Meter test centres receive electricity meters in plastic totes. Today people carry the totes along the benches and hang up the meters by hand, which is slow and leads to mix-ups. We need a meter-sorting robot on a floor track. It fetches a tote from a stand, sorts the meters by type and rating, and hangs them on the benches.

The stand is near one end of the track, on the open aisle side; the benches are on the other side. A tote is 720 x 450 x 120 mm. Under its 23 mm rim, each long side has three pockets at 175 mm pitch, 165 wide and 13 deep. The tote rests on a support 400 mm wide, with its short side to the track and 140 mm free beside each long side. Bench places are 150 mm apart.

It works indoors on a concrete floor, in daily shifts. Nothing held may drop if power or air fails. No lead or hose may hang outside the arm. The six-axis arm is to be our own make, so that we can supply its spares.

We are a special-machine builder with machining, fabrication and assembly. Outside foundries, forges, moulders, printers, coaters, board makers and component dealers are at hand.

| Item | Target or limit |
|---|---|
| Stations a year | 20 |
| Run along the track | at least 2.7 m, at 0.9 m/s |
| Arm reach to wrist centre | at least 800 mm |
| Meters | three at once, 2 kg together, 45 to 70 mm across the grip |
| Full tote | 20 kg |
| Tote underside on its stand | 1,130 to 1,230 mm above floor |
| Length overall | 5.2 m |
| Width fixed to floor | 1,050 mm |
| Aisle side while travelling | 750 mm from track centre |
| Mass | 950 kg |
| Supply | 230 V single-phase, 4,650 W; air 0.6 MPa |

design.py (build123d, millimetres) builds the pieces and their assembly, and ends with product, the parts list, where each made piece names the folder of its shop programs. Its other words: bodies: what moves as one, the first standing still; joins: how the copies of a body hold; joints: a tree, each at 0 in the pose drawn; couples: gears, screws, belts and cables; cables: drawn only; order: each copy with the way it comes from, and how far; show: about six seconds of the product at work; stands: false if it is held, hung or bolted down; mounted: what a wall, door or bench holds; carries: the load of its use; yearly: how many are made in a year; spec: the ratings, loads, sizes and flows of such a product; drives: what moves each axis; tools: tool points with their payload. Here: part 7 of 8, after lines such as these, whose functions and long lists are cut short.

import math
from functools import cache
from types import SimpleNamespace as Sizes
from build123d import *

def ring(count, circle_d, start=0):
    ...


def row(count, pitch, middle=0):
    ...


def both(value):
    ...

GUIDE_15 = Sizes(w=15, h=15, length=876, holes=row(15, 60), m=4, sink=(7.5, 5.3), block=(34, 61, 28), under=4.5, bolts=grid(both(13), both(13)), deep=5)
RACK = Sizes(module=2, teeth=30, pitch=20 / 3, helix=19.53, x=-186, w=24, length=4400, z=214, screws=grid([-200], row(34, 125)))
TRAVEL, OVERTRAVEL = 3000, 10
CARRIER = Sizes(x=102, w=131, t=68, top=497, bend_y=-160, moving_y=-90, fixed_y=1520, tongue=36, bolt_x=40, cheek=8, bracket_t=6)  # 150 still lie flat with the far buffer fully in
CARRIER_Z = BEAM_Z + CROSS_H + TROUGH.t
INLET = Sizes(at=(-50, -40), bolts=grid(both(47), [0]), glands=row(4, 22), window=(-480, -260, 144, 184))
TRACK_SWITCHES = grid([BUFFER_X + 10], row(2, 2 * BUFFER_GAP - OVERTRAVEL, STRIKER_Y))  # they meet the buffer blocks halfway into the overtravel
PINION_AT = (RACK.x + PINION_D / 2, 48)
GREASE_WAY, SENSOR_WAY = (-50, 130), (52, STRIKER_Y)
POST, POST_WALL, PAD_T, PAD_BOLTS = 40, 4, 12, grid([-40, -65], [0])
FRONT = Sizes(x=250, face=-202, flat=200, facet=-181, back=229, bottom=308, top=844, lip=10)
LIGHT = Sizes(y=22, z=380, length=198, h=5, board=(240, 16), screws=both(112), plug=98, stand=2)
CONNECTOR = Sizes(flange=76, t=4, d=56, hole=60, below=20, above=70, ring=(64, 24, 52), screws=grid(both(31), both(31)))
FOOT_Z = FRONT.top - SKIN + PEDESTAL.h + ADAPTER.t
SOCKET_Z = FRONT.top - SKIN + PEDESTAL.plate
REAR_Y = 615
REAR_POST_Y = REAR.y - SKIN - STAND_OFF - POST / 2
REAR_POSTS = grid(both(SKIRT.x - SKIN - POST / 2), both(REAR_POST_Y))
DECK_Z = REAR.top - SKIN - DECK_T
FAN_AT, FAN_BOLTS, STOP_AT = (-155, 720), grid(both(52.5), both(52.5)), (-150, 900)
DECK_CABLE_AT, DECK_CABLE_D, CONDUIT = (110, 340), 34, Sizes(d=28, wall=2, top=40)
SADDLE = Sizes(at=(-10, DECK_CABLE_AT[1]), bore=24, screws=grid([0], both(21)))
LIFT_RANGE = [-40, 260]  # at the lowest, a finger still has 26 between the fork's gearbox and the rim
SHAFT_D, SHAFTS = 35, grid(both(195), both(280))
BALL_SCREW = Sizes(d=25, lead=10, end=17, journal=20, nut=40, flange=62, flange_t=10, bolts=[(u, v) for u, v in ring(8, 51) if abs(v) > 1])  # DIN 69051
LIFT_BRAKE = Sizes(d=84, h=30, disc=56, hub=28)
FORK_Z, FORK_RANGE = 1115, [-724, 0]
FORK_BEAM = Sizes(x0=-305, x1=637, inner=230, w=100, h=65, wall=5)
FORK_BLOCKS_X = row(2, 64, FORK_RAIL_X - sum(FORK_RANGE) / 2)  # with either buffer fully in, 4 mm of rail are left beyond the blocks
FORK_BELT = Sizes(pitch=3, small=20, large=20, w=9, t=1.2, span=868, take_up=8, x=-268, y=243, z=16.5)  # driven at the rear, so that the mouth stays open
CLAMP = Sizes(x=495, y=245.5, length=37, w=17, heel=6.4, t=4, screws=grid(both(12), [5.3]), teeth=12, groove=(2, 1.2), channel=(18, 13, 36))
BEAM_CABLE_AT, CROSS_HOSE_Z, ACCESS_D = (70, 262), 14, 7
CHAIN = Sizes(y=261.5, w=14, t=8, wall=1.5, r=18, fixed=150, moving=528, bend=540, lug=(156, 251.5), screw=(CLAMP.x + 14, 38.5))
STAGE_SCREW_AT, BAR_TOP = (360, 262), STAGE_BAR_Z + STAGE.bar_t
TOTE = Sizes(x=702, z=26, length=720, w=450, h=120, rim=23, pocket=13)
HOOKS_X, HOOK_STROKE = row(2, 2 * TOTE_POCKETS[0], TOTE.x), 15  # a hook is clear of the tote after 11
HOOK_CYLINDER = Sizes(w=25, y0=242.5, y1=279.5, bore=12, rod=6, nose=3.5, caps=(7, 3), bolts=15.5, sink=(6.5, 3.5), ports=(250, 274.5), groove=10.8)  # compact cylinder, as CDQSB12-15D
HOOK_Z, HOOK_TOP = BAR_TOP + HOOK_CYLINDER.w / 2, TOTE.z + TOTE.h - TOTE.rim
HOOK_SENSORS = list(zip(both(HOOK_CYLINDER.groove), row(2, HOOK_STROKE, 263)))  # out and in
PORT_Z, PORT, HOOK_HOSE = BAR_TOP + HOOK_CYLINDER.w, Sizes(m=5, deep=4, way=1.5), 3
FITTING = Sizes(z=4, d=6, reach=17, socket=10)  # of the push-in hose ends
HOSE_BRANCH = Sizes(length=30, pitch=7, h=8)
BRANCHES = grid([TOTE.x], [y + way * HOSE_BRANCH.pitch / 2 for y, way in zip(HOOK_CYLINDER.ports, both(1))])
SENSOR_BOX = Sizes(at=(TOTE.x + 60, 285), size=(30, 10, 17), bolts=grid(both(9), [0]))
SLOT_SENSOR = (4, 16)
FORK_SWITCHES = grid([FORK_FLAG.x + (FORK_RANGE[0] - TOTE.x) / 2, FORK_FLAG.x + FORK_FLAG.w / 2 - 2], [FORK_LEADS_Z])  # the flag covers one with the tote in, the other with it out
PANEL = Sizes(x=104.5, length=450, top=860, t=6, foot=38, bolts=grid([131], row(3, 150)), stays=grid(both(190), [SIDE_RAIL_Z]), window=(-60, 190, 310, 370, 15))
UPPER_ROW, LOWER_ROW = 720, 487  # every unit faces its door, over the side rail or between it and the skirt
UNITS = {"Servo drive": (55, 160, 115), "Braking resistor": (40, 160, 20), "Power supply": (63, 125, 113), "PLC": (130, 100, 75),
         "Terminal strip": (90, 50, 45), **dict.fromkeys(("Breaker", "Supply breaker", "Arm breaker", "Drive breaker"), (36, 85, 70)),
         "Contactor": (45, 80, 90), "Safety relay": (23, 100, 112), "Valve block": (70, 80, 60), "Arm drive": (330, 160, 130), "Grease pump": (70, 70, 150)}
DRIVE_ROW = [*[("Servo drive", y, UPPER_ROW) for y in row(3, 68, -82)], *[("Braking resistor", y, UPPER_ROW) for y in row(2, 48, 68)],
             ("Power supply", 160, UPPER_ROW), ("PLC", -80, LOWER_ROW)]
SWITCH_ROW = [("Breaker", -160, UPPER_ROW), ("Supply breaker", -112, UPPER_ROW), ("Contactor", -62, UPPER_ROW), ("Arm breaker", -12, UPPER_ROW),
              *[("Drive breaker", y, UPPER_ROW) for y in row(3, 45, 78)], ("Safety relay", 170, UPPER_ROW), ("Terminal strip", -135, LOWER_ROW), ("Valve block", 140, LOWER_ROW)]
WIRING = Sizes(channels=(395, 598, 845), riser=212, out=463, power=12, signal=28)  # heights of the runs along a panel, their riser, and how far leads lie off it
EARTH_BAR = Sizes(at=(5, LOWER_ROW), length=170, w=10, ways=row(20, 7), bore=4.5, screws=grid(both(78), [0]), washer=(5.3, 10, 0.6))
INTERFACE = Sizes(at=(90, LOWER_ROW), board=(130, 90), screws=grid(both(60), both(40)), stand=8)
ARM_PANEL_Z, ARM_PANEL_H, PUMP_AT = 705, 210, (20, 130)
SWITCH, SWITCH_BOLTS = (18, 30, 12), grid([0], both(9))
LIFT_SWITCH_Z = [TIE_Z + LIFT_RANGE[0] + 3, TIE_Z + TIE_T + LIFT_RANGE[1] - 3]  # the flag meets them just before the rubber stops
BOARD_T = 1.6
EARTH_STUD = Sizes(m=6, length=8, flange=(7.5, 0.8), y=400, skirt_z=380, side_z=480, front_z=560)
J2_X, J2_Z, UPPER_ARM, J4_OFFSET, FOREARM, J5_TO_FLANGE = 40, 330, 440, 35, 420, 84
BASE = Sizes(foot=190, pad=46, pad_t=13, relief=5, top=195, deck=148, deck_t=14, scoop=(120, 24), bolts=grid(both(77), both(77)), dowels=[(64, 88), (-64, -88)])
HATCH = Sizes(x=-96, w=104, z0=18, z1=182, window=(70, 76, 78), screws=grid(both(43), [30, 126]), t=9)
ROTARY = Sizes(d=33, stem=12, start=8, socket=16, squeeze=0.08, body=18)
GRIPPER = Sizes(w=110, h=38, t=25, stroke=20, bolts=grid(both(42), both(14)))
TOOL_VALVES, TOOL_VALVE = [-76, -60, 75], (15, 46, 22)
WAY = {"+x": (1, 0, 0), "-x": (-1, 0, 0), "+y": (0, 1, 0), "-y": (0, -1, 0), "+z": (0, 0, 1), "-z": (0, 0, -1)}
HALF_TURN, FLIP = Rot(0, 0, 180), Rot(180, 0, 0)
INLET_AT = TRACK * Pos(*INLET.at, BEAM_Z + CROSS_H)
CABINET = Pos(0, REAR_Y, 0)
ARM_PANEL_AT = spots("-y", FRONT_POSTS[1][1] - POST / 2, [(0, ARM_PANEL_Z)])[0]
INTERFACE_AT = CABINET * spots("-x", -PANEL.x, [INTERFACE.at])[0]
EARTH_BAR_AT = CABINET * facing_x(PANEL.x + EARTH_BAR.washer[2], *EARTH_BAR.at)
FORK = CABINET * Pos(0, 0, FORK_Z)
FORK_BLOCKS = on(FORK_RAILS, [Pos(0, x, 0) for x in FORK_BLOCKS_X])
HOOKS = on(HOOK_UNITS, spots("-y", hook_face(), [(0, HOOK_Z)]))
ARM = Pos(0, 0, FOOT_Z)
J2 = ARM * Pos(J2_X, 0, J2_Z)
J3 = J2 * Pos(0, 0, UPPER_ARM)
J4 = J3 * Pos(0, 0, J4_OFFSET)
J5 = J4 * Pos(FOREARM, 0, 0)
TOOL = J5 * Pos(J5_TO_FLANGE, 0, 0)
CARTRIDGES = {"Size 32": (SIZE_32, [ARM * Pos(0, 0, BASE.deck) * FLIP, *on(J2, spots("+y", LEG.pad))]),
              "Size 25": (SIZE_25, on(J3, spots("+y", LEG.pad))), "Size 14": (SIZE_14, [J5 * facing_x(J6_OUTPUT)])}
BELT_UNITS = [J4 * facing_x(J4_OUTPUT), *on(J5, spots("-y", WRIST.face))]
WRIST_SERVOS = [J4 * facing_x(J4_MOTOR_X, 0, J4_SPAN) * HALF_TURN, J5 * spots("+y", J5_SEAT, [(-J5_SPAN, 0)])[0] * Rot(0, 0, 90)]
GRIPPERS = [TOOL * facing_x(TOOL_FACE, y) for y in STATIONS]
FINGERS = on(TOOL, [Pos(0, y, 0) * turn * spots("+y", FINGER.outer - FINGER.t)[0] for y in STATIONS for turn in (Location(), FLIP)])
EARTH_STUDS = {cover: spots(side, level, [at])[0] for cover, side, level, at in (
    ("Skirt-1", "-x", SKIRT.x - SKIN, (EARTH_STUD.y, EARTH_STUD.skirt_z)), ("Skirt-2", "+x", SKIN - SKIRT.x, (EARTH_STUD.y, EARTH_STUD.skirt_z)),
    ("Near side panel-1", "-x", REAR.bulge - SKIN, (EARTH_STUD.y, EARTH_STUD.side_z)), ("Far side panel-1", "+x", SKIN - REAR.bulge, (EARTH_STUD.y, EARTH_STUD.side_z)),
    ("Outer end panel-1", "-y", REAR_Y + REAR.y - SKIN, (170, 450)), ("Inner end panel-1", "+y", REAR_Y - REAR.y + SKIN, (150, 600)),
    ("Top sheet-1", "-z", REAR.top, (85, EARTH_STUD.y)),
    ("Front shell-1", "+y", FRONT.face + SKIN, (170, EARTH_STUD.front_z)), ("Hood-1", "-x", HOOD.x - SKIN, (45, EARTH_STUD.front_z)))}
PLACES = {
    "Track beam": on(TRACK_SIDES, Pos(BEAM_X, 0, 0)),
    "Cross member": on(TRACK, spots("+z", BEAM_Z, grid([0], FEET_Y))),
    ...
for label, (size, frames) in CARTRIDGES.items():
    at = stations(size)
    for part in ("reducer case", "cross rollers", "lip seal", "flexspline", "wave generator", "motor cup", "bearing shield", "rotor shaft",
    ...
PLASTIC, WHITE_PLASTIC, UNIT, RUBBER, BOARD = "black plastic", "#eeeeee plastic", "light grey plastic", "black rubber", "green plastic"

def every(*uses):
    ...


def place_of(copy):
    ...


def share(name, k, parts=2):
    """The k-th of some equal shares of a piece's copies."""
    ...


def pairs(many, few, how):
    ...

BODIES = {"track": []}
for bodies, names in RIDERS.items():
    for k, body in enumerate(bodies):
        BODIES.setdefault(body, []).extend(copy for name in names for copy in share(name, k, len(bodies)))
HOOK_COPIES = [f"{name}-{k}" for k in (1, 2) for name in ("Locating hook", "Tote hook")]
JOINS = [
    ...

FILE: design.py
    ["Track gearbox input-1", "Track servo rotor-1", "press"], ["Fork gearbox input-1", "Fork servo rotor-1", "press"], ["Fork gearbox output-1", "Cross shaft-1", "press"],
    # The rotors' inner rings and the trunnions' outer rings are pressed; wave generators are driven by their flats, and kept on them by retaining compound
    # The ball screw's upper bearing is pressed on; the lock nut holds the lower pair
    ["Top bearing inner ring-1", "Ball screw-1", "press"],
    *pairs("Shaft bearing outer ring", every("Far fork beam", "Near fork beam"), "press"),
    *pairs("Guide rod", HOOK_COPIES, "press"), *pairs("Guide bush", "Hook guide", "press"),
    *pairs("Trunnion bearing outer ring", every("Shoulder", "Elbow"), "press"),
    ["Wrist bearing outer ring-1", "Wrist-1", "press"], ["Belt port plug-1", "Elbow-1", "press"],
    ["J2 shaft cap-1", "Size 32 rotor shaft-2", "press"], ["J3 shaft cap-1", "Size 25 rotor shaft-1", "press"],
    ["Striker dowel-1", "Striker-1", "press"], *pairs("Flange dowel", "Tool flange", "press"),
    *pairs(every("Base dowel", "Base diamond pin"), "Adapter", "press"), ["Tool dowel-1", "Tool spool-1", "press"],
    *[join for pin in ("Output dowel", "Output diamond pin") for join in pairs(pin, every("Base", "Upper arm", "Upper arm"), "press")],
    *[join for label in CARTRIDGES for part, seat, how in (
        ("stator", "motor cup", "glue"), ("rotor", "rotor shaft", "glue"), ("bearing inner ring", "rotor shaft", "press"), ("wave generator", "rotor shaft", "glue"),
        ("input seal", "bearing shield", "press"))
      for join in pairs(f"{label} {part}", f"{label} {seat}", how)],
    # Only a rotor's rear bearing is fixed: the front one's outer ring floats
    *[join for label in CARTRIDGES for join in pairs(every(f"{label} bearing outer ring")[1::2], f"{label} motor cup", "glue")],
]


# ---------------------------------------------------------------- the product: motion
def z_of(place):
    return [round(v, 6) for v in Plane(place).z_dir]


def hinge(name, fixed, moving, place, axis, limits):
    return {"name": name, "type": "hinge", "on": fixed, "moves": moving, "at": list(place.position), "axis": WAY[axis], "range": limits}


def slide(name, fixed, moving, place, axis, limits):
    return {**hinge(name, fixed, moving, place, axis, limits), "type": "slide"}


def spindle(moving, fixed, piece, k=0):
    place = PLACES[piece][k]
    return {"name": moving, "type": "hinge", "on": fixed, "moves": moving, "at": list(place.position), "axis": z_of(place)}


JOINTS = [
    slide("travel", "track", "carriage", PLACES["Track block"][0], "+y", [0, TRAVEL]),
    hinge("J1", "carriage", "shoulder", ARM * Pos(0, 0, BASE.deck), "+z", [-170, 170]),
    hinge("J2", "shoulder", "upper arm", J2, "+y", [-100, 145]),
    hinge("J3", "upper arm", "elbow", J3, "+y", [-213, 70]),
    hinge("J4", "elbow", "forearm", BELT_UNITS[0], "+x", [-270, 270]),
    hinge("J5", "forearm", "wrist", J5, "+y", [-130, 130]),
    hinge("J6", "wrist", "tool", TOOL, "+x", [-360, 360]),
    slide("lift", "carriage", "lift", PLACES["Ball bushing"][0], "+z", LIFT_RANGE),
    slide("fork", "lift", "near stage", FORK_BLOCKS[2], "+x", FORK_RANGE),
    slide("far stage", "lift", "far stage", FORK_BLOCKS[0], "+x", FORK_RANGE),
    *[slide(f"hook {k + 1}", ("far stage", "near stage")[k // 2], f"hook {k + 1}", at, ("+y", "-y")[k // 2], [0, HOOK_STROKE]) for k, at in enumerate(HOOKS)],
    *[slide(f"jaw {k + 1}", "tool", f"jaw {k + 1}", GRIPPERS[k // 2], ("+y", "-y")[k % 2], [0, GRIPPER.stroke]) for k in range(len(FINGERS))],
    spindle("pinion", "carriage", "Pinion"), spindle("track rotor", "carriage", "Track gearbox input"),
    spindle("lift screw", "carriage", "Lift screw pulley"), spindle("lift rotor", "carriage", "Lift motor pulley"),
    spindle("cross shaft", "lift", "Fork pulley"), spindle("fork rotor", "lift", "Fork servo rotor"),
    spindle("far idler", "lift", "Idler wheel"), spindle("near idler", "lift", "Idler wheel", 1),
    spindle("J1 rotor", "shoulder", "Size 32 rotor"), spindle("J2 rotor", "shoulder", "Size 32 rotor", 1), spindle("J3 rotor", "elbow", "Size 25 rotor"),
    spindle("J4 input", "elbow", "J4 wave generator"), spindle("J4 rotor", "elbow", "J4 servo rotor"),
    spindle("J5 input", "forearm", "J5 wave generator"), spindle("J5 rotor", "forearm", "J5 servo rotor"), spindle("J6 rotor", "wrist", "Size 14 rotor"),
]


def geared(follows, drive, ratio, *between):
    return {"follows": follows, "drive": drive, "ratio": ratio, "between": between, "unit": True}


def belted(follows, drive, belt, *between, **more):
    return {"follows": follows, "drive": drive, "between": between, "belt": belt, **more}


FORK_LEAD = FORK_BELT.pitch * FORK_BELT.large

COUPLES = [
    geared("pinion", "travel", 360 / (RACK.teeth * RACK.pitch), "Pinion-1", "Rack-1"),
    geared("track rotor", "pinion", 10, "Track gearbox input-1", "Track gearbox output-1"),
    geared("lift screw", "lift", -360 / BALL_SCREW.lead, "Ball screw-1", "Ball nut-1"),
    belted("lift rotor", "lift screw", "Lift belt-1", "Lift motor pulley-1", "Lift screw pulley-1"),
    # Each fork belt is a cut length whose ends meet in its clamp, and is drawn as a loop
    belted("cross shaft", "fork", "Fork belt-2", "Fork pulley-2", "Belt tongue-2", ratio=360 / FORK_LEAD),
    belted("far stage", "cross shaft", "Fork belt-1", "Belt tongue-1", "Fork pulley-1", ratio=FORK_LEAD / 360),
    belted("far idler", "cross shaft", "Fork belt-1", "Idler wheel-1", "Fork pulley-1"),
    belted("near idler", "cross shaft", "Fork belt-2", "Idler wheel-2", "Fork pulley-2"),
    geared("fork rotor", "cross shaft", 5, "Fork gearbox input-1", "Fork gearbox output-1"),
    geared("J1 rotor", "J1", -80, "Size 32 wave generator-1", "Size 32 flexspline-1"),
    geared("J2 rotor", "J2", -100, "Size 32 wave generator-2", "Size 32 flexspline-2"),
    geared("J3 rotor", "J3", 80, "Size 25 wave generator-1", "Size 25 flexspline-1"),
    geared("J4 input", "J4", -50, "J4 wave generator-1", "J4 flexspline-1"),
    belted("J4 rotor", "J4 input", "J4 belt-1", "Wrist motor pulley-1", "Wrist input pulley-1"),
    geared("J5 input", "J5", 50, "J5 wave generator-1", "Size 17 flexspline-1"),
    belted("J5 rotor", "J5 input", "J5 belt-1", "Wrist motor pulley-2", "Wrist input pulley-2"),
    geared("J6 rotor", "J6", -50, "Size 14 wave generator-1", "Size 14 flexspline-1"),
    *[geared(f"jaw {k + 1}", f"jaw {k}", 1, f"Gripper jaw-{k + 1}", f"Gripper jaw-{k}") for k in (1, 3, 5)],
]

# The reducers limit the peaks of J1 to J6, and the belts limit the fork: the drives' current limits are set to them.
# Air draws a hook back with the force listed, and puts it out with 68 N; check valves in the valve block lock it there if the air fails.
# The PLC moves the fork only while all four hooks report out, or all four report in.
# A gripper's valve shuts its jaws when it has no current, and without air their spring holds 32 N against a meter's 6.5.
DRIVES = [{"joint": joint, "by": by, "rated": rated, "peak": peak, "speed": speed, "brake": brake} for joint, *by, rated, peak, speed, brake in (
    ("travel", "Track servo-1", "Track servo rotor-1", 900, 1800, 1000, True),
    ("J1", "Size 32 stator-1", "Size 32 rotor-1", 110, 150, 288, True),
    ("J2", "Size 32 stator-2", "Size 32 rotor-2", 145, 233, 240, True),
    ("J3", "Size 25 stator-1", "Size 25 rotor-1", 67, 110, 300, True),
    ("J4", "Wrist servo-1", "J4 servo rotor-1", 16, 23, 400, True),
    ("J5", "Wrist servo-2", "J5 servo rotor-1", 16, 23, 405, True),
    ("J6", "Size 14 stator-1", "Size 14 rotor-1", 4.8, 12, 600, True),
    ("lift", "Lift servo-1", "Lift servo rotor-1", 2400, 5000, 200, True),
    ("fork", "Fork servo-1", "Fork servo rotor-1", 200, 400, 500, True),
    *[(f"hook {k}", f"Hook cylinder-{k}", f"Hook piston-{k}", 45, 50, 75, False) for k in (1, 2, 3, 4)],
    *[(f"jaw {2 * k - 1}", f"Gripper body-{k}", f"Gripper jaw-{2 * k - 1}", 48, 58, 75, False) for k in (1, 2, 3)])]


# ---------------------------------------------------------------- the product: order of assembly
def listed(names):
    return [copy for name in names for copy in (name if isinstance(name, list) else every(name) if name in PLACES else [name])]


def put(side, travel, *names):
    return {"put": listed(names), "from": WAY[side] if isinstance(side, str) else side, "travel": travel}


def first(*names):
    return {"put": listed(names)}


def led(path, *names):
    return {"put": listed(names), "path": path}


def looped(*names):
    return {"put": listed(names), "in_place": "wound"}


def driven(travel, *names):
    """Screws, nuts and pins come in along their own axes."""
    ways = {}
    for copy in listed(names):
        ways.setdefault(tuple(z_of(place_of(copy))), []).append(copy)
    return [put(way, travel, group) for way, group in ways.items()]


def slipped(rise, *names):
    """Screws under an overhang come in from the side, round their post."""
    steps = []
    for copy in listed(names):
        at = place_of(copy).position
        steps.append(led([[0, 0, rise], [0, math.copysign(45, at.Y - REAR_Y), 0], [math.copysign(320, at.X), 0, 0]], copy))
    return steps


def tucked(*names):
    """Screws under a flange of the lift come in from the side, past its shaft."""
    ways = {}
    for copy in listed(names):
        at = place_of(copy).position
        beside = min((at.Y - y for y in row(3, SHAFTS[0][1], REAR_Y)), key=abs)
        ways.setdefault((math.copysign(12, beside), math.copysign(320, round(at.X))), []).append(copy)
    return [led([[0, 0, -26], [0, y, 0], [x, 0, 0]], group) for (y, x), group in ways.items()]


def group(name, *steps):
    return {"group": name, "steps": list(steps)}


def earthed(cover):
    """A cover, its earth stud and the nut for the lead's lug."""
    k = list(EARTH_STUDS).index(cover) + 1
    return [first(cover), *driven(20, f"Earth stud-{k}"), *driven(20, f"Earth stud nut-{k}")]


def reducer(label, k, generator):
    return [f"{label} {part}-{k + 1}" for part in ("reducer case", "cross rollers", "lip seal", "flexspline")] + [generator]


def lined(joint):
    fittings = [name for name in (f"{joint} tube bearing", f"{joint} cable tube", f"{joint} tube bush") if name in PLACES]
    return [step for name in fittings for step in driven(130, name)]


def cartridge(joint, label, k=0):
    frames = CARTRIDGES[label][1]
    front, back = z_of(frames[k]), z_of(frames[k] * FLIP)

    def part(*names):
        return [copy for name in names for copy in share(f"{label} {name}", k, len(frames))]

    bearings = part("bearing inner ring", "bearing outer ring")
    return [group(f"{joint} shaft", first(part("rotor shaft")), put(front, 80, part("rotor")), put(front, 40, bearings[::2]), put(back, 50, bearings[1::2]),
                  *[put(front, 20, name) for name in [f"{joint} shaft cap"] if name in PLACES]),
            group(f"{joint} cartridge", first(part("motor cup")), put(front, 60, part("stator")), put(front, 100, f"@{joint} shaft"), put(front, 40, part("wave spring")),
                  put(front, 40, part("bearing shield")), put(front, 30, part("input seal")), put(back, 40, part("brake", "brake hub", "brake disc")),
                  put(back, 20, part("encoder", "encoder ring")), put(back, 20, part("lock nut")),
                  *[put(back, 20, name) for name in [f"{joint} tube holder"] if name in PLACES], *driven(40, part("brake screw")),
                  put(front, 30, reducer(label, k, *part("wave generator"))), *lined(joint))]


def wrist_drive(joint, label, k):
    unit, servo = z_of(BELT_UNITS[k] * FLIP), z_of(WRIST_SERVOS[k])
    return [group(f"{joint} reducer", first(reducer(label, 0, f"{joint} wave generator-1"), f"{joint} input bearing"),
                  put(unit, 20, share("Wrist input pulley", k)), *driven(40, share("Input pulley set screw", k)), *lined(joint)),
            group(f"{joint} motor", first(share("Wrist servo", k), f"{joint} servo rotor"), put(servo, 40, share("Motor plate", k)),
                  *driven(100, share("Wrist servo screw", k)), put(servo, 30, share("Wrist motor pulley", k)), *driven(40, share("Motor pulley set screw", k)))]


def gripper_station(k):
    steps = []
    for n, out, inward in ((2 * k, "+y", "-y"), (2 * k + 1, "-y", "+y")):
        steps.append(group(f"finger {n + 1}", first(share("Finger link", n, 6)), put(out, 20, share("Finger", n, 6)), *driven(20, share("Finger screw", n, 6)),
                           put(inward, 20, share("Pad plate", n, 6)), put(inward, 20, share("Finger pad", n, 6)), *driven(20, share("Pad screw", n, 6))))
    return [*steps, group(f"station {k + 1}", first(*[share(name, k, 3) for name in ("Gripper body", "Gripper jaw", "Jaw sensor")]), put("+x", 60, f"@finger {2 * k + 1}"),
                          put("+x", 60, f"@finger {2 * k + 2}"), *driven(60, share("Jaw screw", k, 3)))]


def fork_arm(k, side, inward):
    rear, front = share("Fork buffer", k)
    return [group(f"{side} beam", first(f"{side} fork beam"), put(inward, 20, share("Shaft bearing outer ring", k), share("Shaft bearing inner ring", k)),
                  *driven(20, share("Hose bush", k, 4)), put("-x", 70, rear), put("+x", 130, front),
                  put("+x", 70, share("Idler stud", k), share("Idler wheel", k)), *driven(30, share("Idler screw", k), share("Fork buffer screw", k)),
                  put("+z", 70, share("Rail bar", k)), *driven(30, share("Rail bar screw", k)), led([[0, both(2)[k], 0], [-70, 0, 0]], share("Fork pulley", k))),
            group(f"{side} rail", first(share("Fork rail", k)), put("+x", 160, share("Fork block", k))),
            group(f"{side} stage", first(f"{side} stage bar"), *driven(20, share("Hose bush", k + 2, 4))),
            group(f"{side} cover", first(f"{side} stage cover"), put("+x", 20, share("Stage end", k)), *[put("+y", 20, "Fork flag")] * (side == "Far"))]


def rail_screwing():
    """The blocks are pushed back for the screws that they cover."""
    covered = [screw for screw in every("Fork rail screw") if place_of(screw).position.X > FORK_BLOCKS_X[0] - GUIDE_15.block[1]]
    return [put("+z", 40, [screw for screw in every("Fork rail screw") if screw not in covered]),
            {**put("+z", 40, covered), "aside": dict.fromkeys(every("Fork block"), [-200, 0, 0])}]


def hook_unit(k):
    toward, away = ("-y", "+y") if k < 2 else ("+y", "-y")

    def part(*names):
        return [copy for name in names for copy in share(name, k, 4)]

    guides = [group(f"guide {n}", first(f"Hook guide-{n}"), put(away, 30, f"Guide bush-{n}")) for n in (2 * k + 1, 2 * k + 2)]
    return [*guides, group(f"cylinder {k + 1}", first(part("Hook cylinder", "Hook piston", "Hook sensor")), *driven(30, part("Hose elbow")), *driven(30, part("Flow valve")),
                           put(away, 20, part("Cylinder block")), put(toward, 70, part("Hook cylinder screw"))),
            group(f"hook {k + 1}", first(HOOK_COPIES[k]), put(away, 20, part("Guide rod")), *[put(away, 50, "@" + guide["group"]) for guide in guides],
                  put(away, 70, f"@cylinder {k + 1}"), put(toward, 30, part("Hook screw")))]


ORDER = [
    # Track
    group("track frame", first("Cross member"), put("+x", 50, "Track beam-1"), put("-x", 50, "Track beam-2"), put("-y", 30, "Beam plug"),
          put("+z", 60, "Rail seat", "Rack seat", "Buffer block"), *[put("+z", 150, length) for length in every("Trough")],
          put("+x", 30, share("Gusset", 0), share("Lifting lug", 0)), put("-x", 30, share("Gusset", 1), share("Lifting lug", 1)), put("-z", 40, "Foot plate")),
    first("Floor anchor"), put("+z", 110, "Floor plate"), *driven(100, "Anchor nut", "Foot stud"), *driven(100, "Anchor lock nut"), *driven(100, "Lower foot nut"),
    put("+z", 100, "@track frame"), *driven(250, "Levelling bolt", "Upper foot nut"),
    # Rails and rack are pushed against the shoulders of their seats
    put("+z", 50, "Track rail", "Rack"), *driven(60, "Rail screw", "Rack screw"), *driven(120, "Buffer"), *driven(120, "Buffer nut"), put("+y", 4400, "Track block"),
    # Carriage
    group("carriage plate", first("Carriage plate"), put("-z", 30, "Striker", "Pinion guard", every("Limit switch")[:2], every("Large cable bush")[:2]),
          *driven(80, "Striker dowel", "Striker screw", "Guard screw", every("Switch screw")[:4])),
    put("+z", 80, "@carriage plate"), *driven(40, "Block screw"),
    group("travel drive", first("Track gearbox", "Track gearbox output", "Track gearbox input"), put("-z", 90, "Gearbox plate"), *driven(100, "Track gearbox screw"),
          put("-z", 30, "Pinion"), put("-z", 10, "Pinion washer"), *driven(30, "Pinion screw"), put("+z", 50, "Track servo", "Track servo rotor"),
          *driven(180, "Track servo screw")),
    led([[6, 0, 0], [0, 0, 100]], "@travel drive"), *driven(320, "Gearbox plate screw"),
    put("+z", 320, "Carrier bracket", "Grease pump"), *driven(320, "Carrier bracket screw", "Pump screw"),
    put("+z", 130, "Inlet box"), *driven(200, "Inlet screw"),
    # Lift
    group("lift motor", first("Lift servo", "Lift servo rotor"), put("-x", 50, "Lift key"), put("-z", 40, "Lift motor pulley"), *driven(50, "Lift set screw")),
    group("lift drive", first("Lift plate"), put("+z", 50, "Thrust bearing", "Thrust bearing inner ring"), put("+z", 90, "@lift motor"),
          *driven(180, "Support screw", "Lift servo screw"), *driven(20, "Lift servo nut"), put("+z", 220, "Ball screw", "Ball nut"),
          *driven(50, "Lift lock nut"), put("-z", 30, "Lift screw pulley"), *driven(20, "Lift pulley washer"), *driven(20, "Lift pulley screw"), looped("Lift belt")),
    put("+z", 320, "Lift spacer"), put("+z", 300, "@lift drive"), *driven(330, "Lift plate screw"),
    *[group(f"side frame {k + 1}", first(share("Side rail", k)), put("+y", 30, f"Rear post-{2 * k + 1}"), put("-y", 30, f"Rear post-{2 * k + 2}"),
            put("-z", 20, share("Post pad", 2 + k, 6)), put("+z", 20, share("Post pad", 4 + k, 6))) for k in (0, 1)],
    # The bushings ride on their shafts and columns before they are screwed tight, and so find their own places
    group("lift cage", first("Tie plate"), put("+z", 30, "Lift conduit", "Lift shaft"), *driven(20, share("Lift shaft washer", 0), "Conduit bush-1"),
          *driven(40, share("Lift shaft screw", 0)), put("+z", 540, "Lift stop ring"), put("+z", 280, every("Ball bushing")[:4])),
    put("+z", 720, "Lift column"), put("+z", 720, "Lift stop tube"), put("+z", 630, "Lower stop ring"), put("+z", 580, every("Ball bushing")[4:]),
    put("+z", 450, "@lift cage"), *tucked("Ball nut screw", share("Bushing screw", 2, 3)), put("+z", 60, "Top bearing", "Top bearing inner ring"),
    put("+z", 40, "Lift brake", "Lift brake disc"),
    *[group(name.lower(), first(name), *driven(50, share("Panel stay", k), share("Panel tie mount", k))) for k, name in enumerate(("Switch panel", "Drive panel"))],
    led([[0, 0, 20], [320, 0, 0]], "@switch panel"), led([[0, 0, 20], [-320, 0, 0]], "@drive panel"), *driven(600, "Panel screw"),
    put("+x", 320, "@side frame 1"), put("-x", 320, "@side frame 2"), *slipped(40, share("Frame screw", 1)), *driven(120, "Panel stay screw"),
    led([[-30, 0, 0], [0, 90, 0]], every("Limit switch")[2:4]), led([[-30, 0, 0], [0, 90, 0]], every("Switch screw")[4:8]),
    group("deck", first("Deck"), put("-z", 20, "Cable saddle"), *driven(40, "Saddle screw")),
    put("+z", 270, "@deck"), *slipped(-30, "Deck screw"), *driven(60, "Top bearing screw"), *tucked(every("Bushing screw")[:16]),
    # Electrics: each unit goes in, and comes out again, through its door
    put("-x", 250, *dict.fromkeys(name for name, y, z in DRIVE_ROW)), put("+x", 250, *dict.fromkeys(name for name, y, z in SWITCH_ROW), share("Earth washer", 0)),
    put("+x", 250, "Earth bar"), *driven(250, share("Earth washer", 1), "Drive panel screw", "Switch panel screw", share("Board pillar", 0)),
    put("-x", 250, "Interface board"), *driven(250, "Earth screw", share("Board screw", 0)),
    # Rear cabinet
    *[group(f"skirt {k}", *earthed(f"Skirt-{k}")) for k in (1, 2)],
    led([[0, 0, 30], [320, 0, 0]], "@skirt 1"), led([[0, 0, 30], [-320, 0, 0]], "@skirt 2"), *driven(60, "Skirt screw", "Panel pillar"),
    group("service panel", *earthed("Outer end panel-1"), put("-y", 40, "Fan-1"), *driven(50, share("Fan screw", 0), "Stop button"), *driven(60, "Stop nut")),
    group("inner panel", *earthed("Inner end panel-1"), put("+y", 40, "Fan-2", "Edge guard"), *driven(50, share("Fan screw", 1))),
    *[group(f"{side} door", *earthed(f"{side} side panel-1"), *driven(60, share("Panel magnet", k))) for k, side in enumerate(("Near", "Far"))],
    put("+y", 80, "@service panel"), led([[0, -30, 0], [0, 0, 760]], "@inner panel"), *driven(60, "End panel screw"), put("+x", 80, "@Near door"), put("-x", 80, "@Far door"),
    group("cabinet top", *earthed("Top sheet-1"), put("+z", 20, "Top rim-1"), put("+z", 40, "Top rim-2"), put("+z", 40, "Shaft wiper", "Cable grommet")),
    put("+z", 120, "@cabinet top"), *driven(130, "Top screw"),
    # Front cabinet
    group("front frame", first("Frame plate"), put("-z", 20, "Front post"), put("-z", 20, share("Post pad", 0, 3)),
          led([[0, -40, 0], [520, 0, 0]], "Arm panel"), *driven(40, "Arm panel screw"), put("-y", 360, "Arm drive"), *driven(360, "Arm drive screw")),
    put("+z", 850, "@front frame"), *slipped(40, share("Frame screw", 0)),
    group("shell", *earthed("Front shell-1"), put("+y", 20, "Sill lip")),
    put("-y", 600, "@shell"), *driven(60, "Shell screw"), put("+x", 60, "Light board spacer"), put("+x", 60, "Light board"), *driven(60, "Light board screw"),
    led([[-20, 0, 0], [0, 0, 120], [100, 0, 0]], "Light board nut"), *driven(60, "Hood bumper"),
    put("-y", 1900, "Cable carrier", "Carrier end"), led([[-30, 0, 0], [0, 0, 900]], "Trough screw"), *driven(720, "Carrier screw"),
    group("pedestal", first("Pedestal floor"), put((1, -1, 0), 220, "Pedestal wall"), put((-1, 1, 0), 220, "Pedestal hatch wall"), put("+z", 30, "Pedestal top")),
    put("+z", 280, "@pedestal"), *driven(290, "Pedestal screw"), put("+z", 290, "Arm connector"), *driven(290, "Connector screw"),
    put("+z", 90, "Adapter"), *driven(100, "Adapter screw", "Base dowel", "Base diamond pin"),
    group("hood", *earthed("Hood-1"), put("+x", 20, "Light lens")), put("-y", 620, "@hood"), led([[0, 9, 0], [0, 0, 300]], "Hood apron"), *driven(300, "Hood screw"),
    # Fork
    *driven(20, "Conduit bush-2"), put("+z", 20, "Platform"), *driven(20, share("Lift shaft washer", 1)), *driven(40, share("Lift shaft screw", 1)),
    *fork_arm(0, "Far", "-y"), *fork_arm(1, "Near", "+y"),
    group("fork frame", first("@Far beam"), *driven(20, "Large cable bush-3", share("Tie mount", 0)), put("-y", 160, "Cross shaft"), put("-y", 40, "@Near beam"),
          *driven(50, "Pulley set screw")),
    put("+z", 30, "@fork frame"), *driven(30, "Fork beam screw"), looped("Fork belt"),
    group("fork drive", first("Fork gearbox", "Fork gearbox output", "Fork gearbox input"), put("+x", 40, "Fork servo", "Fork servo rotor"), *driven(150, "Fork servo screw")),
    put("+y", 100, "@fork drive"), *driven(100, "Fork gearbox screw"), put("+z", 100, every("Limit switch")[4:], "Tote sensor"), *driven(110, every("Switch screw")[8:]),
    put("+z", 60, "Belt tongue"),
    # The clamps come in at the beams' open ends, between idler and rail bar, and are screwed onto the belts' ends through the floor
    *[led([[0, 0, -2], [0, side * 14.7, 0], [170, 0, 0]], clamp) for clamp, side in zip(every("Belt clamp"), both(1))], *driven(60, "Belt clamp screw"),
    # Chains and rails go in through the beams' slots
    led([[-45, 0, 0], [0, 0, 80]], "Far hose chain", "Far chain end", "Near hose chain", "Near chain end"),
    put("+z", 40, "@Far rail"), put("+z", 40, "@Near rail"), *rail_screwing(),
    put("+z", 30, "Fork stop", "Block saddle"), *driven(40, "Fork stop screw", "Fork block screw"),
    put("+z", 80, "@Far stage"), put("+z", 80, "@Near stage"), *driven(30, "Stage screw", "Tongue screw"),
    *driven(40, "Chain screw", "Chain end screw"), *driven(20, "Beam cap"),
    *[step for k in range(4) for step in hook_unit(k)],
    *driven(60, "Stage pillar", "Stage cover pillar"), *[put("+z", 50, f"@hook {k + 1}") for k in range(4)], put("+z", 60, "Hose branch", "Sensor box"),
    *driven(60, "Guide screw", "Cylinder block screw", "Hose branch screw", "Sensor box screw"),
    put("+z", 90, "@Far cover"), put("+z", 90, "@Near cover"), *driven(20, "Stage cover screw", "Stage pillar screw"),
    # Arm
    *cartridge("J1", "Size 32"), *cartridge("J2", "Size 32", 1), *cartridge("J3", "Size 25"), *cartridge("J6", "Size 14"),
    *wrist_drive("J4", "J4", 0), *wrist_drive("J5", "Size 17", 1),
    group("wrist", first("Wrist"), put("-y", 20, "Wrist bearing outer ring", "Wrist bearing inner ring")),
    group("battery", first("Battery cover"), put("+x", 30, "Battery"), put("+x", 20, "Battery strap"), *driven(20, "Battery strap screw")),
    # The J4 belt is hung on its pulley through the elbow's open back; the motor goes in low, and is drawn up in its slots
    group("elbow", first("Elbow"), put("+x", 20, "Collar"), put("+x", 60, "@J4 reducer"), *driven(50, "J4 case screw"),
          looped("J4 belt"), led([[0, 0, -1.5], [-120, 0, 0]], "@J4 motor"), *driven(120, share("Motor plate screw", 0), "Belt port plug"),
          put("+y", 120, "@J3 cartridge"), *driven(60, "Size 25 case screw"), put("-y", 20, "Trunnion bearing outer ring-2", "Trunnion bearing inner ring-2"),
          put("-x", 30, "Elbow cover"), *driven(70, "Elbow cover screw")),
    group("arm", first("Shoulder"), put("-z", 90, "@J1 cartridge"), put("+y", 130, "@J2 cartridge"), *driven(70, "Size 32 case screw"),
          put("-y", 20, "Trunnion bearing outer ring-1", "Trunnion bearing inner ring-1"), *driven(60, "Shoulder lid"), *driven(60, "Shoulder lid screw"),
          put("-z", 60, "Base"), *driven(170, "Output dowel-1", "Output diamond pin-1", "J1 output screw"), put("-x", 20, "@battery"), *driven(30, "Battery cover screw"),
          put("+z", 140, "Upper arm"), put("-y", 40, "Trunnion-1"), *driven(40, "Output dowel-2", "Output diamond pin-2", "Size 32 output screw", share("Trunnion screw", 0)),
          put("+z", 120, "@elbow"), put("-y", 40, "Trunnion-2"), *driven(40, "Output dowel-3", "Output diamond pin-3", "Size 25 output screw", share("Trunnion screw", 1)),
          put("+x", 40, "Forearm"), *driven(400, "J4 output screw"), put("+x", 140, "Blanking plug"),
          put("+x", 90, "@wrist"), put("+y", 80, "@J5 reducer"), *driven(130, "J5 case screw", "J5 output screw"),
          put("-y", 80, "Wrist trunnion"), *driven(70, "Wrist trunnion screw"),
          put("+y", 160, "@J5 motor"), looped("J5 belt"), *driven(70, share("Motor plate screw", 1)),
          put("+x", 70, "@J6 cartridge"), *driven(50, "Size 14 case screw"), put("+x", 40, "Tool flange"), *driven(50, "Flange dowel", "Size 14 output screw"),
          *driven(40, share("Tie mount", 1)),
          put("+y", 60, "Far arm cover", "Far forearm cover"), put("-y", 60, "Near arm cover", "Near forearm cover"), *driven(80, "Arm cover screw", "Forearm cover screw")),
    # The arm's plug goes down through the adapter ahead of it, and is locked through the pedestal's hand hole
    put("+z", 200, "@arm"), *[led([[0, 0, 40], [4 * x, 1.5 * y, 0]], screw) for screw, (x, y) in zip(every("Base screw"), BASE.bolts)],
    put("-x", 150, "Pedestal cover"), *driven(150, "Pedestal cover screw"),
    # Gripper
    *[step for k in range(3) for step in gripper_station(k)],
    group("spool", first("Tool spool"), put("-x", 20, "Tool dowel"), *driven(20, "Spool bush")),
    put("+x", 40, "@spool"), *driven(100, "Tool screw"), put("+x", 90, "Rotary joint", "Rotary joint stem"), *driven(30, "Spool set screw"),
    *[group(f"rest {k + 1}", first(share("Meter rest", k, 6)), *driven(20, share("Rest stud", k, 6)), *driven(20, share("Rest pillar", k, 6))) for k in range(6)],
    group("tool", first("Tool plate"), *[put("+x", 50, f"@rest {k + 1}") for k in range(6)], *driven(20, "Rest screw", "Small cable bush"), put("-x", 20, "Tool valve"),
          *driven(110, "Tool valve screw", "Back pillar", share("Board pillar", 1)), put("-x", 100, "Tool board"), *driven(100, share("Board screw", 1)),
          put("-x", 80, "Tool back"), *driven(80, "Tool back screw"), put("+x", 90, "Shroud half-1"), put("+x", 90, "Shroud half-2"), *driven(20, "Shroud screw")),
    put("+x", 50, "@tool"), *driven(50, "Spool screw"), *[put("+x", 160, f"@station {k}") for k in (1, 2, 3)], *driven(170, "Gripper screw"),
    # Track covers
    *[put(side, 200, cover) for k, side in enumerate(("+x", "-x")) for cover in share("Track cover", k)], *driven(30, "Track cover screw"),
    put("-y", 140, "End plate"), *driven(140, "End plate screw"),
    {**put("+z", 150, "Tote"), "aside": {copy: [0, HOOK_STROKE * (1 if k < 3 else -1), 0] for k in (1, 2, 3, 4) for copy in BODIES[f"hook {k}"]}},
]


# ---------------------------------------------------------------- the product: cables and hoses
def points_on(frame, *points):
    return [(frame * Pos(*p)).position for p in points]


def lay(radius, way, beside=(0, 0)):
    """Rounds the corners of a way, in which a body's name stands before its points; beside is a lead's place in its bundle."""
    corners = []
    for stop in way:
        if isinstance(stop, str):
            body = stop
        else:
            corners.append((body, Vector(stop)))
    runs = [(b - a).normalized() for (_, a), (_, b) in zip(corners, corners[1:])]
    offset, points = Vector(beside), []
    for (body, corner), a, b in zip(corners, [runs[0], *runs], [*runs, runs[-1]]):
        turn = a.get_angle(b)
        reach = radius * math.tan(math.radians(turn / 2))
        points.append((body, corner - a * reach + offset, a))
        if turn > 1:
            offset = offset.rotate(Axis((0, 0, 0), a.cross(b)), turn)
            points.append((body, corner + b * reach + offset, b))
    return [[body, [round(v, 1) for v in point], [round(v, 3) for v in heading]] for body, point, heading in points]


def cable(d, *way, finish=RUBBER):
    return {"d": d, "finish": finish, "through": lay(3.4 * d, ["carriage", *way])}


def to_channel(point, rise):
    return Vector(point.X, point.Y, min((z for z in WIRING.channels if (z - point.Z) * rise > 0), key=lambda z: abs(z - point.Z)))


def socket(unit, rise=1, along=0, depth=WIRING.signal):
    """From a panel unit's upper or lower terminals to the run of leads over or under its row."""
    mouth = points_on(place_of(unit), (along, 0, depth))[0] + Vector(0, 0, rise * (UNITS[unit.rpartition("-")[0]][1] / 2 - 4))
    return [mouth, to_channel(mouth, rise)]


def mains(unit, rise=1, along=0):
    return socket(unit, rise, along, WIRING.power)


def header(k):
    mouth, out = points_on(INTERFACE_AT, *[(row(6, 18)[k % 6], 34 if k < 6 else -34, z) for z in (INTERFACE.stand + BOARD_T, WIRING.signal)])
    return [mouth, out, to_channel(out, out.Z - LOWER_ROW)]


def riser(start, end, z):
    """Along the run to the panel's front (-1) or rear end, and there up or down to z."""
    x, y = start[-1].X, REAR_Y + end * WIRING.riser
    return start if z == start[-1].Z else [*start, Vector(x, y, start[-1].Z), Vector(x, y, z)]


def beyond(start, y):
    """Off the panel's front end at the height of the cable window, or off its rear end under the lift's loop."""
    way = riser(start, -1, WIRING.out) if y < REAR_Y else riser(start, 1, WIRING.channels[0])
    return [*way, Vector(way[-1].X, y, way[-1].Z)]


def forward(start, y):
    """Through the window, and along the front cabinet's lane."""
    x = math.copysign(LANE, start[0].X)
    return [*beyond(start, 340), (x, 262, WIRING.out), (x, y, WIRING.out)]


def jumper(d, start, end):
    if start[0].X * end[0].X < 0:
        start, end = beyond(start, LANE_FRONT), beyond(end, LANE_FRONT)
    elif start[-1].Z != end[-1].Z:
        start = riser(start, 1 if start[0].Y + end[0].Y > 2 * REAR_Y else -1, end[-1].Z)
    elif start[-1] == end[-1]:
        start, end = start[:-1], end[:-1]
    return cable(d, *start, *end[::-1])


def earth(k):
    """Down out of the earth bar's k-th way."""
    return points_on(EARTH_BAR_AT, *[(EARTH_BAR.ways[k], v, EARTH_BAR.w / 2) for v in (-EARTH_BAR.w / 2, -62)])


def from_earth(k):
    mouth, low = earth(k)
    return [mouth, low, (low.X, 380, low.Z), (150, 370, 330)]


def bond(k, screw, head, *way):
    """An earth lead from its own way of the bar to a ring lug on a screw."""
    return cable(4, *from_earth(k), *way, *points_on(place_of(screw), (0, 0, 35), (0, 0, head)), finish=GREEN)


def cover_bond(cover, *way):
    return cable(3, *from_earth(5 + list(EARTH_STUDS).index(cover)), *way, *points_on(EARTH_STUDS[cover], (0, 0, 30), (0, 0, EARTH_STUD.length)), finish=GREEN)


def feed(d, k, *way, finish=RUBBER):
    """From the inlet box through the trough's window and the carrier, into the rear cabinet."""
    x, low, high = CARRIER.x + INLET.glands[k], CARRIER_Z + CARRIER.t / 2, CARRIER.top - CARRIER.t / 2
    r, plug = (high - low) / 2, points_on(INLET_AT, (INLET.glands[k], 0, 34))[0]
    loop = [["carriage", [x, CARRIER.bend_y - r * math.sin(a), low + r - r * math.cos(a)], [0, -math.cos(a), math.sin(a)]] for a in row(5, math.pi / 4, math.pi / 2)]
    trough = lay(80, ["track", plug, (plug.X, plug.Y - 230, low), (x, plug.Y - 410, low), (x, CARRIER.fixed_y, low)])
    return {"d": d, "finish": finish, "through": trough + loop + lay(3.4 * d, ["carriage", (x, CARRIER.moving_y, high), (x, 100, high), *way])}


def to_lift(d, start, k, *end, finish=RUBBER):
    """Over the saddle under the deck, round a hanging loop 150 wide, and up the conduit that rides with the lift."""
    (u, v), x, y = [(0, 0), *ring(9, 13)][k], DECK_CABLE_AT[0], REAR_Y + DECK_CABLE_AT[1]
    up, down, behind, tied = SADDLE.at[0] + 30, SADDLE.at[0] - 30, y + 25, DECK_Z - SADDLE.bore / 2
    foot = lay(3.4 * d, ["carriage", *beyond(start, behind + v), (up + u, behind + v, WIRING.channels[0]), (up + u, behind + v, 450)])
    climb = lay(28, ["carriage", (up, behind, 460), (up, behind, 800), (up, y, 900), (up, y, tied), (down, y, tied), (down, y, tied - 40)], (u, v))
    loop = lay(72, ["lift", (down, y, 570), (down, y, 480), (x, y, 480), (x, y, FORK_Z - 60)], (-u, v))
    return {"d": d, "finish": finish, "through": foot + climb + loop + lay(3.4 * d, ["lift", (x - u, y + v, FORK_Z - 50), (x - u, y + v, end[0].Z), *end])}


def stage_way(side, points):
    return ["far stage" if side > 0 else "near stage", *points_on(FORK, *[(x, side * y, z) for x, y, z in points])]


def on_stage(d, side, *points, finish=RUBBER):
    return cable(d, *stage_way(side, points), finish=finish)


def hook_hoses(side, k):
    """From a stage's Y connector to the front or the rear ports of both its cylinders."""
    (x, y), port, low, high = BRANCHES[k], HOOK_CYLINDER.ports[k], BAR_TOP + HOSE_BRANCH.h / 2, PORT_Z + FITTING.z
    return [on_stage(HOOK_HOSE, side, (x + way * HOSE_BRANCH.length / 2, start, low), (x + way * 30, start, low), (x + way * 70, port, high),
                     (hook - way * FITTING.reach, port, high), finish=HOSE) for hook, way, start in zip(HOOKS_X, both(-1), (port, y))]


def sensor_leads(side, k):
    """From a cylinder's two switches, out of the back of their grooves, to the terminal block."""
    end, back = SENSOR_BOX.at[0] + both(-SENSOR_BOX.size[0] / 2)[k], SENSOR_BOX.at[1] + 2.5
    return [on_stage(2, side, (HOOKS_X[k] + side * x, y + SLOT_SENSOR[1] / 2, HOOK_Z), (HOOKS_X[k] + side * x, back + aside, HOOK_Z), (end, back + aside, HOOK_Z))
            for (x, y), aside in zip(HOOK_SENSORS, both(both(-side)[k]))]


def stage_line(k):
    """From the tongue: two hoses over the rear cylinder to their Y connectors, and the switches' lead behind it to the terminal block."""
    rise, high, low = CLAMP.x + row(3, 3)[k], PORT_Z + FITTING.z, BAR_TOP + HOSE_BRANCH.h / 2
    if k == 2:
        (x, y), z = SENSOR_BOX.at, HOOK_Z + 2.5
        return [(rise, CLAMP.y, z), (rise, y - 2, z), (x - SENSOR_BOX.size[0] / 2, y - 2, z)]
    x, y = TOTE.x, 2 * BRANCHES[1 - k][1] - HOOK_CYLINDER.ports[1 - k]
    return [(rise, CLAMP.y, high), (rise + 11 * k, y, high), (x - 70, y, high), (x - 30, y, low), (x - HOSE_BRANCH.length / 2, y, low)]


def to_stage(side, k):
    """Into the beam, through its chain, and up the belt tongue's channel."""
    w = row(3, 3)[k]
    x, hole, lane, rise = BEAM_CABLE_AT[0] + w, BEAM_CABLE_AT[1] + 1.5 * side, CHAIN.y - w, CLAMP.x + w
    y, low = side * lane, FORK_BEAM.wall + CHAIN.t / 2
    high, far = low + 2 * CHAIN.r, CHAIN.bend + CHAIN.r
    inside = [(x, hole, 22), (105, y, 22)] if side > 0 else [(x, hole, CROSS_HOSE_Z), (x, y, CROSS_HOSE_Z), (105, y, CROSS_HOSE_Z)]
    d, start, finish = (2.5, socket("PLC-1", -1, 30 + 5 * side), RUBBER) if k == 2 else (HOOK_HOSE, socket("Valve block-1", -1, side * (8 + 8 * k)), HOSE)
    line = to_lift(d, start, 1 + k + 3 * (side < 0), *points_on(FORK, (x, hole, -25), *inside, (130, y, low), (CHAIN.fixed - 5, y, low)), finish=finish)
    line["through"] += lay(CHAIN.r - 0.5, ["lift", *points_on(FORK, (CHAIN.fixed, y, low)), *stage_way(side, [(far, lane, low), (far, lane, high), (CHAIN.moving, lane, high)])])
    line["through"] += lay(3.4 * d, stage_way(side, [(CHAIN.moving - 5, lane, high), (rise, lane, high), (rise, CLAMP.y, high + 13), *stage_line(k)]))
    return line


def to_arm(d, k, *start, finish=RUBBER):
    """Up to the arm's socket in the pedestal's floor."""
    x, (u, v) = row(8, 30)[k], sorted(ring(8, 36, 10))[k]
    return cable(d, *(start or [(x, ARM_SOCKETS, 633), (x, -2, 633)]), (x, -2, 700), (u, v, 790), (u, v, SOCKET_Z - CONNECTOR.below), finish=finish)


def arm_lead(d, beside, corners, run=0, body=None, *end, finish=RUBBER):
    """From the arm's plug round the first corners of the trunk, straight on for run, then to its own end."""
    trunk = lay(TRUNK_BEND, [stop for link, frame, point in TRUNK[:corners + 1] for stop in (link, *points_on(frame, point))], beside)
    if end:
        point, heading = map(Vector, trunk[-2][1:])
        trunk[-1:] = lay(3.4 * d, [body, point, point + heading * run, *end])[1:]
    return {"d": d, "finish": finish, "through": trunk}


def on_tool(d, *points, finish=RUBBER):
    return cable(d, "tool", *points_on(TOOL, *points), finish=finish)


HOSE, ORANGE, GREEN = "blue plastic", "orange plastic", "green plastic"
LANE, LANE_FRONT, TRUNK_BEND = SENSOR_WAY[0], 290, 17
ARM_SOCKETS = ARM_PANEL_AT.position.Y - PANEL.t - UNITS["Arm drive"][2] + 4
EARTH_FRONT = [(150, 260, 330), (150, 260, 450)]
PLUG_TOP = SOCKET_Z + CONNECTOR.above - FOOT_Z
TRUNK = [(link, frame, point) for link, frame, *points in (
    ("carriage", ARM, (0, 0, PLUG_TOP), (0, 0, 60)), ("shoulder", ARM, (0, 0, 283), (8, -48, 305), (34, -58, 323)),
    ("upper arm", J2, (-4, -100, 4), (-45, -97, 150), (-52, -97, 250), (-35, -97, 350), (0, -100, UPPER_ARM - 2)),
    ("elbow", J3, (-4, -46, 4), (-8, -40, 40), (-9, -4, 43), (20, 0, J4_OFFSET)),
    ("forearm", J4, (200, 0, 0), (245, -10, 29), (295, -45, 29), (350, -52, 0), (FOREARM - 7, -52, 0)),
    ("wrist", J5, (-20.5, 0, 0), (J5_TO_FLANGE + ROTARY.socket, 0, 0))) for point in points]

# Supply rails
#   230 V 32 A: inlet box, carrier, terminal strip, main breaker, contactor, all in 6 mm2: 4650 W, 29 A at a power factor of 0.7
#   Its branches: a 10 A breaker and 1.5 mm2 to each servo drive, 16 A and 2.5 mm2 to the arm's controller; ahead of the contactor, 6 A and 1 mm2 to the power supply
#   Earth: one way of the bar each for the feed, both frames, the deck, the drive panel, nine covers and the five branch leads' earth cores;
#   inlet box to the track; motors and arm by their leads
#   24 V 10 A: power supply; PLC, safety relay, boards, the drives' and the controller's logic, brakes, valves, fans, pump and light take 8 A
#   A stop leaves the controller's logic and the tool alive.  5 V 0.2 A an encoder, from its drive; 3.6 V from the battery keeps their turns
#   Air 6 bar: inlet box, carrier, valve block; from there to the four hooks, and through the arm and its rotary joint to the three gripper valves
# Drivers and inputs
#   travel, lift and fork motors, brakes and encoders: servo drives 1 to 3, one hybrid cable each; 24 V, EtherCAT and safe torque off run from drive to drive
#   braking resistors: drive 1 (185 J a stop) and drive 2 (230 J a descent); the fork's 4 J stay in its drive's capacitors.  Lift screw's brake: drive 2's brake output
#   J1 to J6 motors, brakes and encoders: the arm's controller, one hybrid cable each to the socket in the pedestal; in the arm they go on as loose ETFE cores without
#   a jacket, which bear twisting: four of 0.5 mm2 (wrist 0.2), two of 0.14 and a screened quad, each set drawn as one lead
#   travel (2), lift (2) and fork (in, out) switches and the tote sensor: interface board, and on to the PLC; fans, pump and light board: interface board
#   three gripper valves and six jaw sensors: tool board, by the tool lead to the arm's controller; hook valve and pressure switch: interface board
#   eight hook switches: on each stage the two for out are in series, and so are the two for in; one three-core lead a stage, to four inputs of the PLC
#   stop button, and the cell's fixed stop buttons and gate switch by their own cable: safety relay, which has all axes braked at once,
#   and 0.5 s later drops the contactor and the safe torque off of drives and controller.  Leads in a bundle may share a line
CABLES = [
    feed(14, 3, (PANEL.x + 20, 260, WIRING.out), (PANEL.x + 20, 380, WIRING.channels[0]), *socket("Terminal strip-1", -1, -15, 20)[::-1]),
    feed(7, 0, *forward(socket("PLC-1", 1, 40), 200)[::-1]),
    feed(7, 1, *forward(socket("Safety relay-1", -1, -4), 200)[::-1]),
    feed(6, 2, *forward(socket("Valve block-1", 1, -20), 200)[::-1], finish=HOSE),
    *[jumper(5, mains(a, rise, pole + shift), mains(b, fall, pole - 2.5)) for pole in both(9) for a, rise, shift, b, fall in (
        ("Terminal strip-1", 1, -27.5, "Breaker-1", -1), ("Breaker-1", 1, 2.5, "Supply breaker-1", 1), ("Supply breaker-1", 1, 2.5, "Contactor-1", 1),
        ("Contactor-1", -1, 2.5, "Arm breaker-1", -1), ("Arm breaker-1", -1, 2.5, "Drive breaker-1", -1),
        ("Drive breaker-1", -1, 2.5, "Drive breaker-2", -1), ("Drive breaker-2", -1, 2.5, "Drive breaker-3", -1))],
    *[jumper(7.5, mains(f"Drive breaker-{k}"), mains(f"Servo drive-{k}", -1)) for k in (1, 2, 3)],
    jumper(6, mains("Supply breaker-1", -1), mains("Power supply-1", -1)),
    cable(9, *forward(mains("Arm breaker-1"), -20), (140, -20, 520), (140, -20, 633), (140, ARM_SOCKETS, 633)),
    *[jumper(6, mains(f"Servo drive-{k}", 1, 18), mains(f"Braking resistor-{k}")) for k in (1, 2)],
    cable(4, *earth(0), *points_on(place_of("Terminal strip-1"), (30, -62, WIRING.power), (30, -21, WIRING.power)), finish=GREEN),
    bond(1, "Frame screw-12", 8, (150, 310, 330)), bond(2, "Frame screw-4", 8, *EARTH_FRONT, (150, 200, 450), (150, 200, 380)),
    bond(3, "Deck screw-4", 8, (150, 272, 330), (150, 272, 900)), bond(4, "Panel screw-4", 6, (150, 303, 330), (-PANEL.bolts[0][0], 303, 324)),
    *[cover_bond(cover, (150, 303, 330), (s * 235, 303, 330), (s * 235, EARTH_STUD.y, 330)) for cover, s in zip(EARTH_STUDS, 2 * both(1))],
    cover_bond("Outer end panel-1", (150, 303, 330), (235, 303, 330), (235, 927, 330), (170, 927, 330), (170, 965, 330)),
    cover_bond("Inner end panel-1", (150, 265, 330)), cover_bond("Top sheet-1", (150, 272, 330), (150, 272, 900), (85, EARTH_STUD.y, 930)),
    cover_bond("Front shell-1", *EARTH_FRONT, (150, 100, 450), (170, -40, EARTH_STUD.front_z)), cover_bond("Hood-1", *EARTH_FRONT, (150, 100, 450), (180, 45, EARTH_STUD.front_z)),
    cable(4, "track", *points_on(INLET_AT, (47, 12, 30), (47, -3, 30), (47, -3, 9)), finish=GREEN),
    cable(5, *forward(socket("PLC-1", 1, 20), -20), (-LANE, -20, 633), (-140, -20, 633), (-140, ARM_SOCKETS, 633)),
    cable(5, *forward(socket("Power supply-1", -1, 14), -30), (-LANE, -30, 633), (-125, -30, 633), (-125, ARM_SOCKETS, 633)),
    cable(4, *forward(socket("Safety relay-1", 1, -6), -30), (125, -30, 520), (125, -30, 633), (125, ARM_SOCKETS, 633)),
    jumper(4, socket("Power supply-1", -1, -10), socket("PLC-1", 1, -40)), jumper(4, socket("Power supply-1", -1, -20), header(0)),
    jumper(4, socket("PLC-1", 1, -20), socket("Servo drive-3", -1, -16)), jumper(5, socket("PLC-1", -1, 50), header(1)),
    jumper(4, socket("Safety relay-1", 1, -2), socket("Contactor-1")), jumper(4, socket("Safety relay-1", -1, 2), header(2)),
    jumper(4, socket("Safety relay-1", 1, 2), socket("Servo drive-1", 1, -16)), jumper(4, socket("Valve block-1"), header(3)),
    jumper(4, socket("Power supply-1"), socket("Servo drive-3", 1, 10)), jumper(4, socket("PLC-1"), socket("Safety relay-1", -1, 6)),
    *[jumper(5, socket(f"Servo drive-{k}", 1, 10), socket(f"Servo drive-{k + 1}", 1, -10)) for k in (1, 2)],
    cable(9, *forward(mains("Servo drive-1", -1, 16), 150), (-LANE, 48, 515), (-105, 48, 515), finish=ORANGE),
    cable(9, *beyond(mains("Servo drive-2", -1, 16), 935), (-LANE, 935, WIRING.channels[0]), (-LANE, 860, 460), (0, 830, 460), (0, 798, 460), finish=ORANGE),
    to_lift(7.5, mains("Servo drive-3", -1, 16), 0, *points_on(FORK, *[(x, y, FORK_BELT.z) for x, y in ((-20, 345), (-45, 445), (-108, 445), (-108, 409))])),
    cable(3, *socket("Servo drive-2"), (-90, REAR_Y, DECK_Z - 15), (-LIFT_BRAKE.d / 2, REAR_Y, DECK_Z - 15)),
    cable(4, *socket("Safety relay-1", 1, 6), (120, 820, 900), (-80, 820, 900), (-80, 935, 900), (-150, 935, 900), (-150, 955, 900)),
    *[cable(3, *beyond(header(4), y), (x, y, 600), (x, y, FAN_AT[1]), *points_on(place_of(fan), (0, 0, 25))) for fan, x, y in zip(every("Fan"), both(FAN_AT[0]), (950, 280))],
    cable(3, *forward(header(5), 200), (20, 157, 460), (20, 157, 429)),
    cable(3, *forward(header(5), 200), (LANE, 200, 445), (150, 120, LIGHT.z), (FRONT.x + LIGHT.stand, 120, LIGHT.z)),
    *[cable(3, *beyond(header(6 + k), LANE_FRONT), (LANE, LANE_FRONT, WIRING.out), (*SENSOR_WAY, WIRING.out), (*SENSOR_WAY, 250), (160, y, 257), (x - 9, y, 257))
      for k, (x, y) in enumerate(TRACK_SWITCHES)],
    cable(4, (-15, PUMP_AT[1], 320), (*GREASE_WAY, 320), (*GREASE_WAY, 226), (GREASE_WAY[0], PINION_AT[1], 226), (-110, PINION_AT[1], 226), finish=HOSE),
    *[cable(3, *beyond(header(8 + k), 945), *points_on(CABINET * Pos(REAR_POSTS[0][0] - (POST + SWITCH[2]) / 2, REAR_POST_Y), (0, 26, 410), (0, 26, z), (0, SWITCH[0] / 2, z)))
      for k, z in enumerate(LIFT_SWITCH_Z)],
    *[to_lift(3, header(10), k + 7, *points_on(FORK, *[(u, 338, z) for u in (DECK_CABLE_AT[0] + math.copysign(60, x), x - math.copysign(SWITCH[1] / 2, x))]))
      for k, (x, z) in enumerate(FORK_SWITCHES)],
    to_lift(3, header(11), 9, *points_on(FORK, (120, 95, -18), (120, 95, 8), (120, 135, 8))),
    *[to_stage(side, k) for side in both(1) for k in range(3)],
    *[line for side in both(1) for k in range(2) for line in hook_hoses(side, k) + sensor_leads(side, k)],
    cable(3, *points_on(ARM, (-20, 0, PLUG_TOP), (-20, 0, 74), (HATCH.x + 4, 0, 74))),
    *[to_arm(9, k, finish=ORANGE) for k in range(6)], to_arm(6, 7), to_arm(4, 6, *forward(socket("Valve block-1", 1, 20), -2), (LANE, -2, 600), finish=HOSE),
    arm_lead(5, (-4.8, 4.3), 2, 246, "shoulder", *points_on(ARM, (-47, -17, 306), (-27, -7, 268))),
    arm_lead(5, (4.8, 4.3), 3, 41, "shoulder", *points_on(ARM, (13, -45.5, 320))),
    arm_lead(5, (0, 6), 10, 25, "elbow", *points_on(J3, (-21, -31, -7))),
    arm_lead(4, (0, -5.5), 11, 22, "elbow", *points_on(J3, (-26, -7, 43))),
    arm_lead(4, (-3.3, -0.7), 14, 140, "forearm", *points_on(J4, (215, -18.5, 0), (247, -18.5, 0))),
    arm_lead(4, (3.3, -0.7), 19, 7, "wrist", *points_on(J5, (-6.5, -14, 7))),
    arm_lead(3, (0, -2), 20), arm_lead(4, (0, 1.5), 20, finish=HOSE),
    on_tool(3, (60, ROTARY.d / 2, -2), (60, 36, -2), (52, 50, -2), (52, 128, 0), (68, 128, 0)),
    on_tool(4, (60, ROTARY.d / 2, 1.5), (60, TOOL_VALVES[2] - TOOL_VALVE[0] / 2, 1.5), finish=HOSE),
    *[on_tool(2, (68, 125 + 6 * k, 8), (52, 125 + 6 * k, 8), (52, 100, 40), (52, y, 40), (62, y, 34), (64, y, 23)) for k, y in enumerate(TOOL_VALVES)],
    *[on_tool(3, (x, TOOL_VALVES[2], -23), (x, TOOL_VALVES[2], -42), (x, y, -42), (x, y, -23), finish=HOSE) for x, y in zip((60, 65), TOOL_VALVES)],
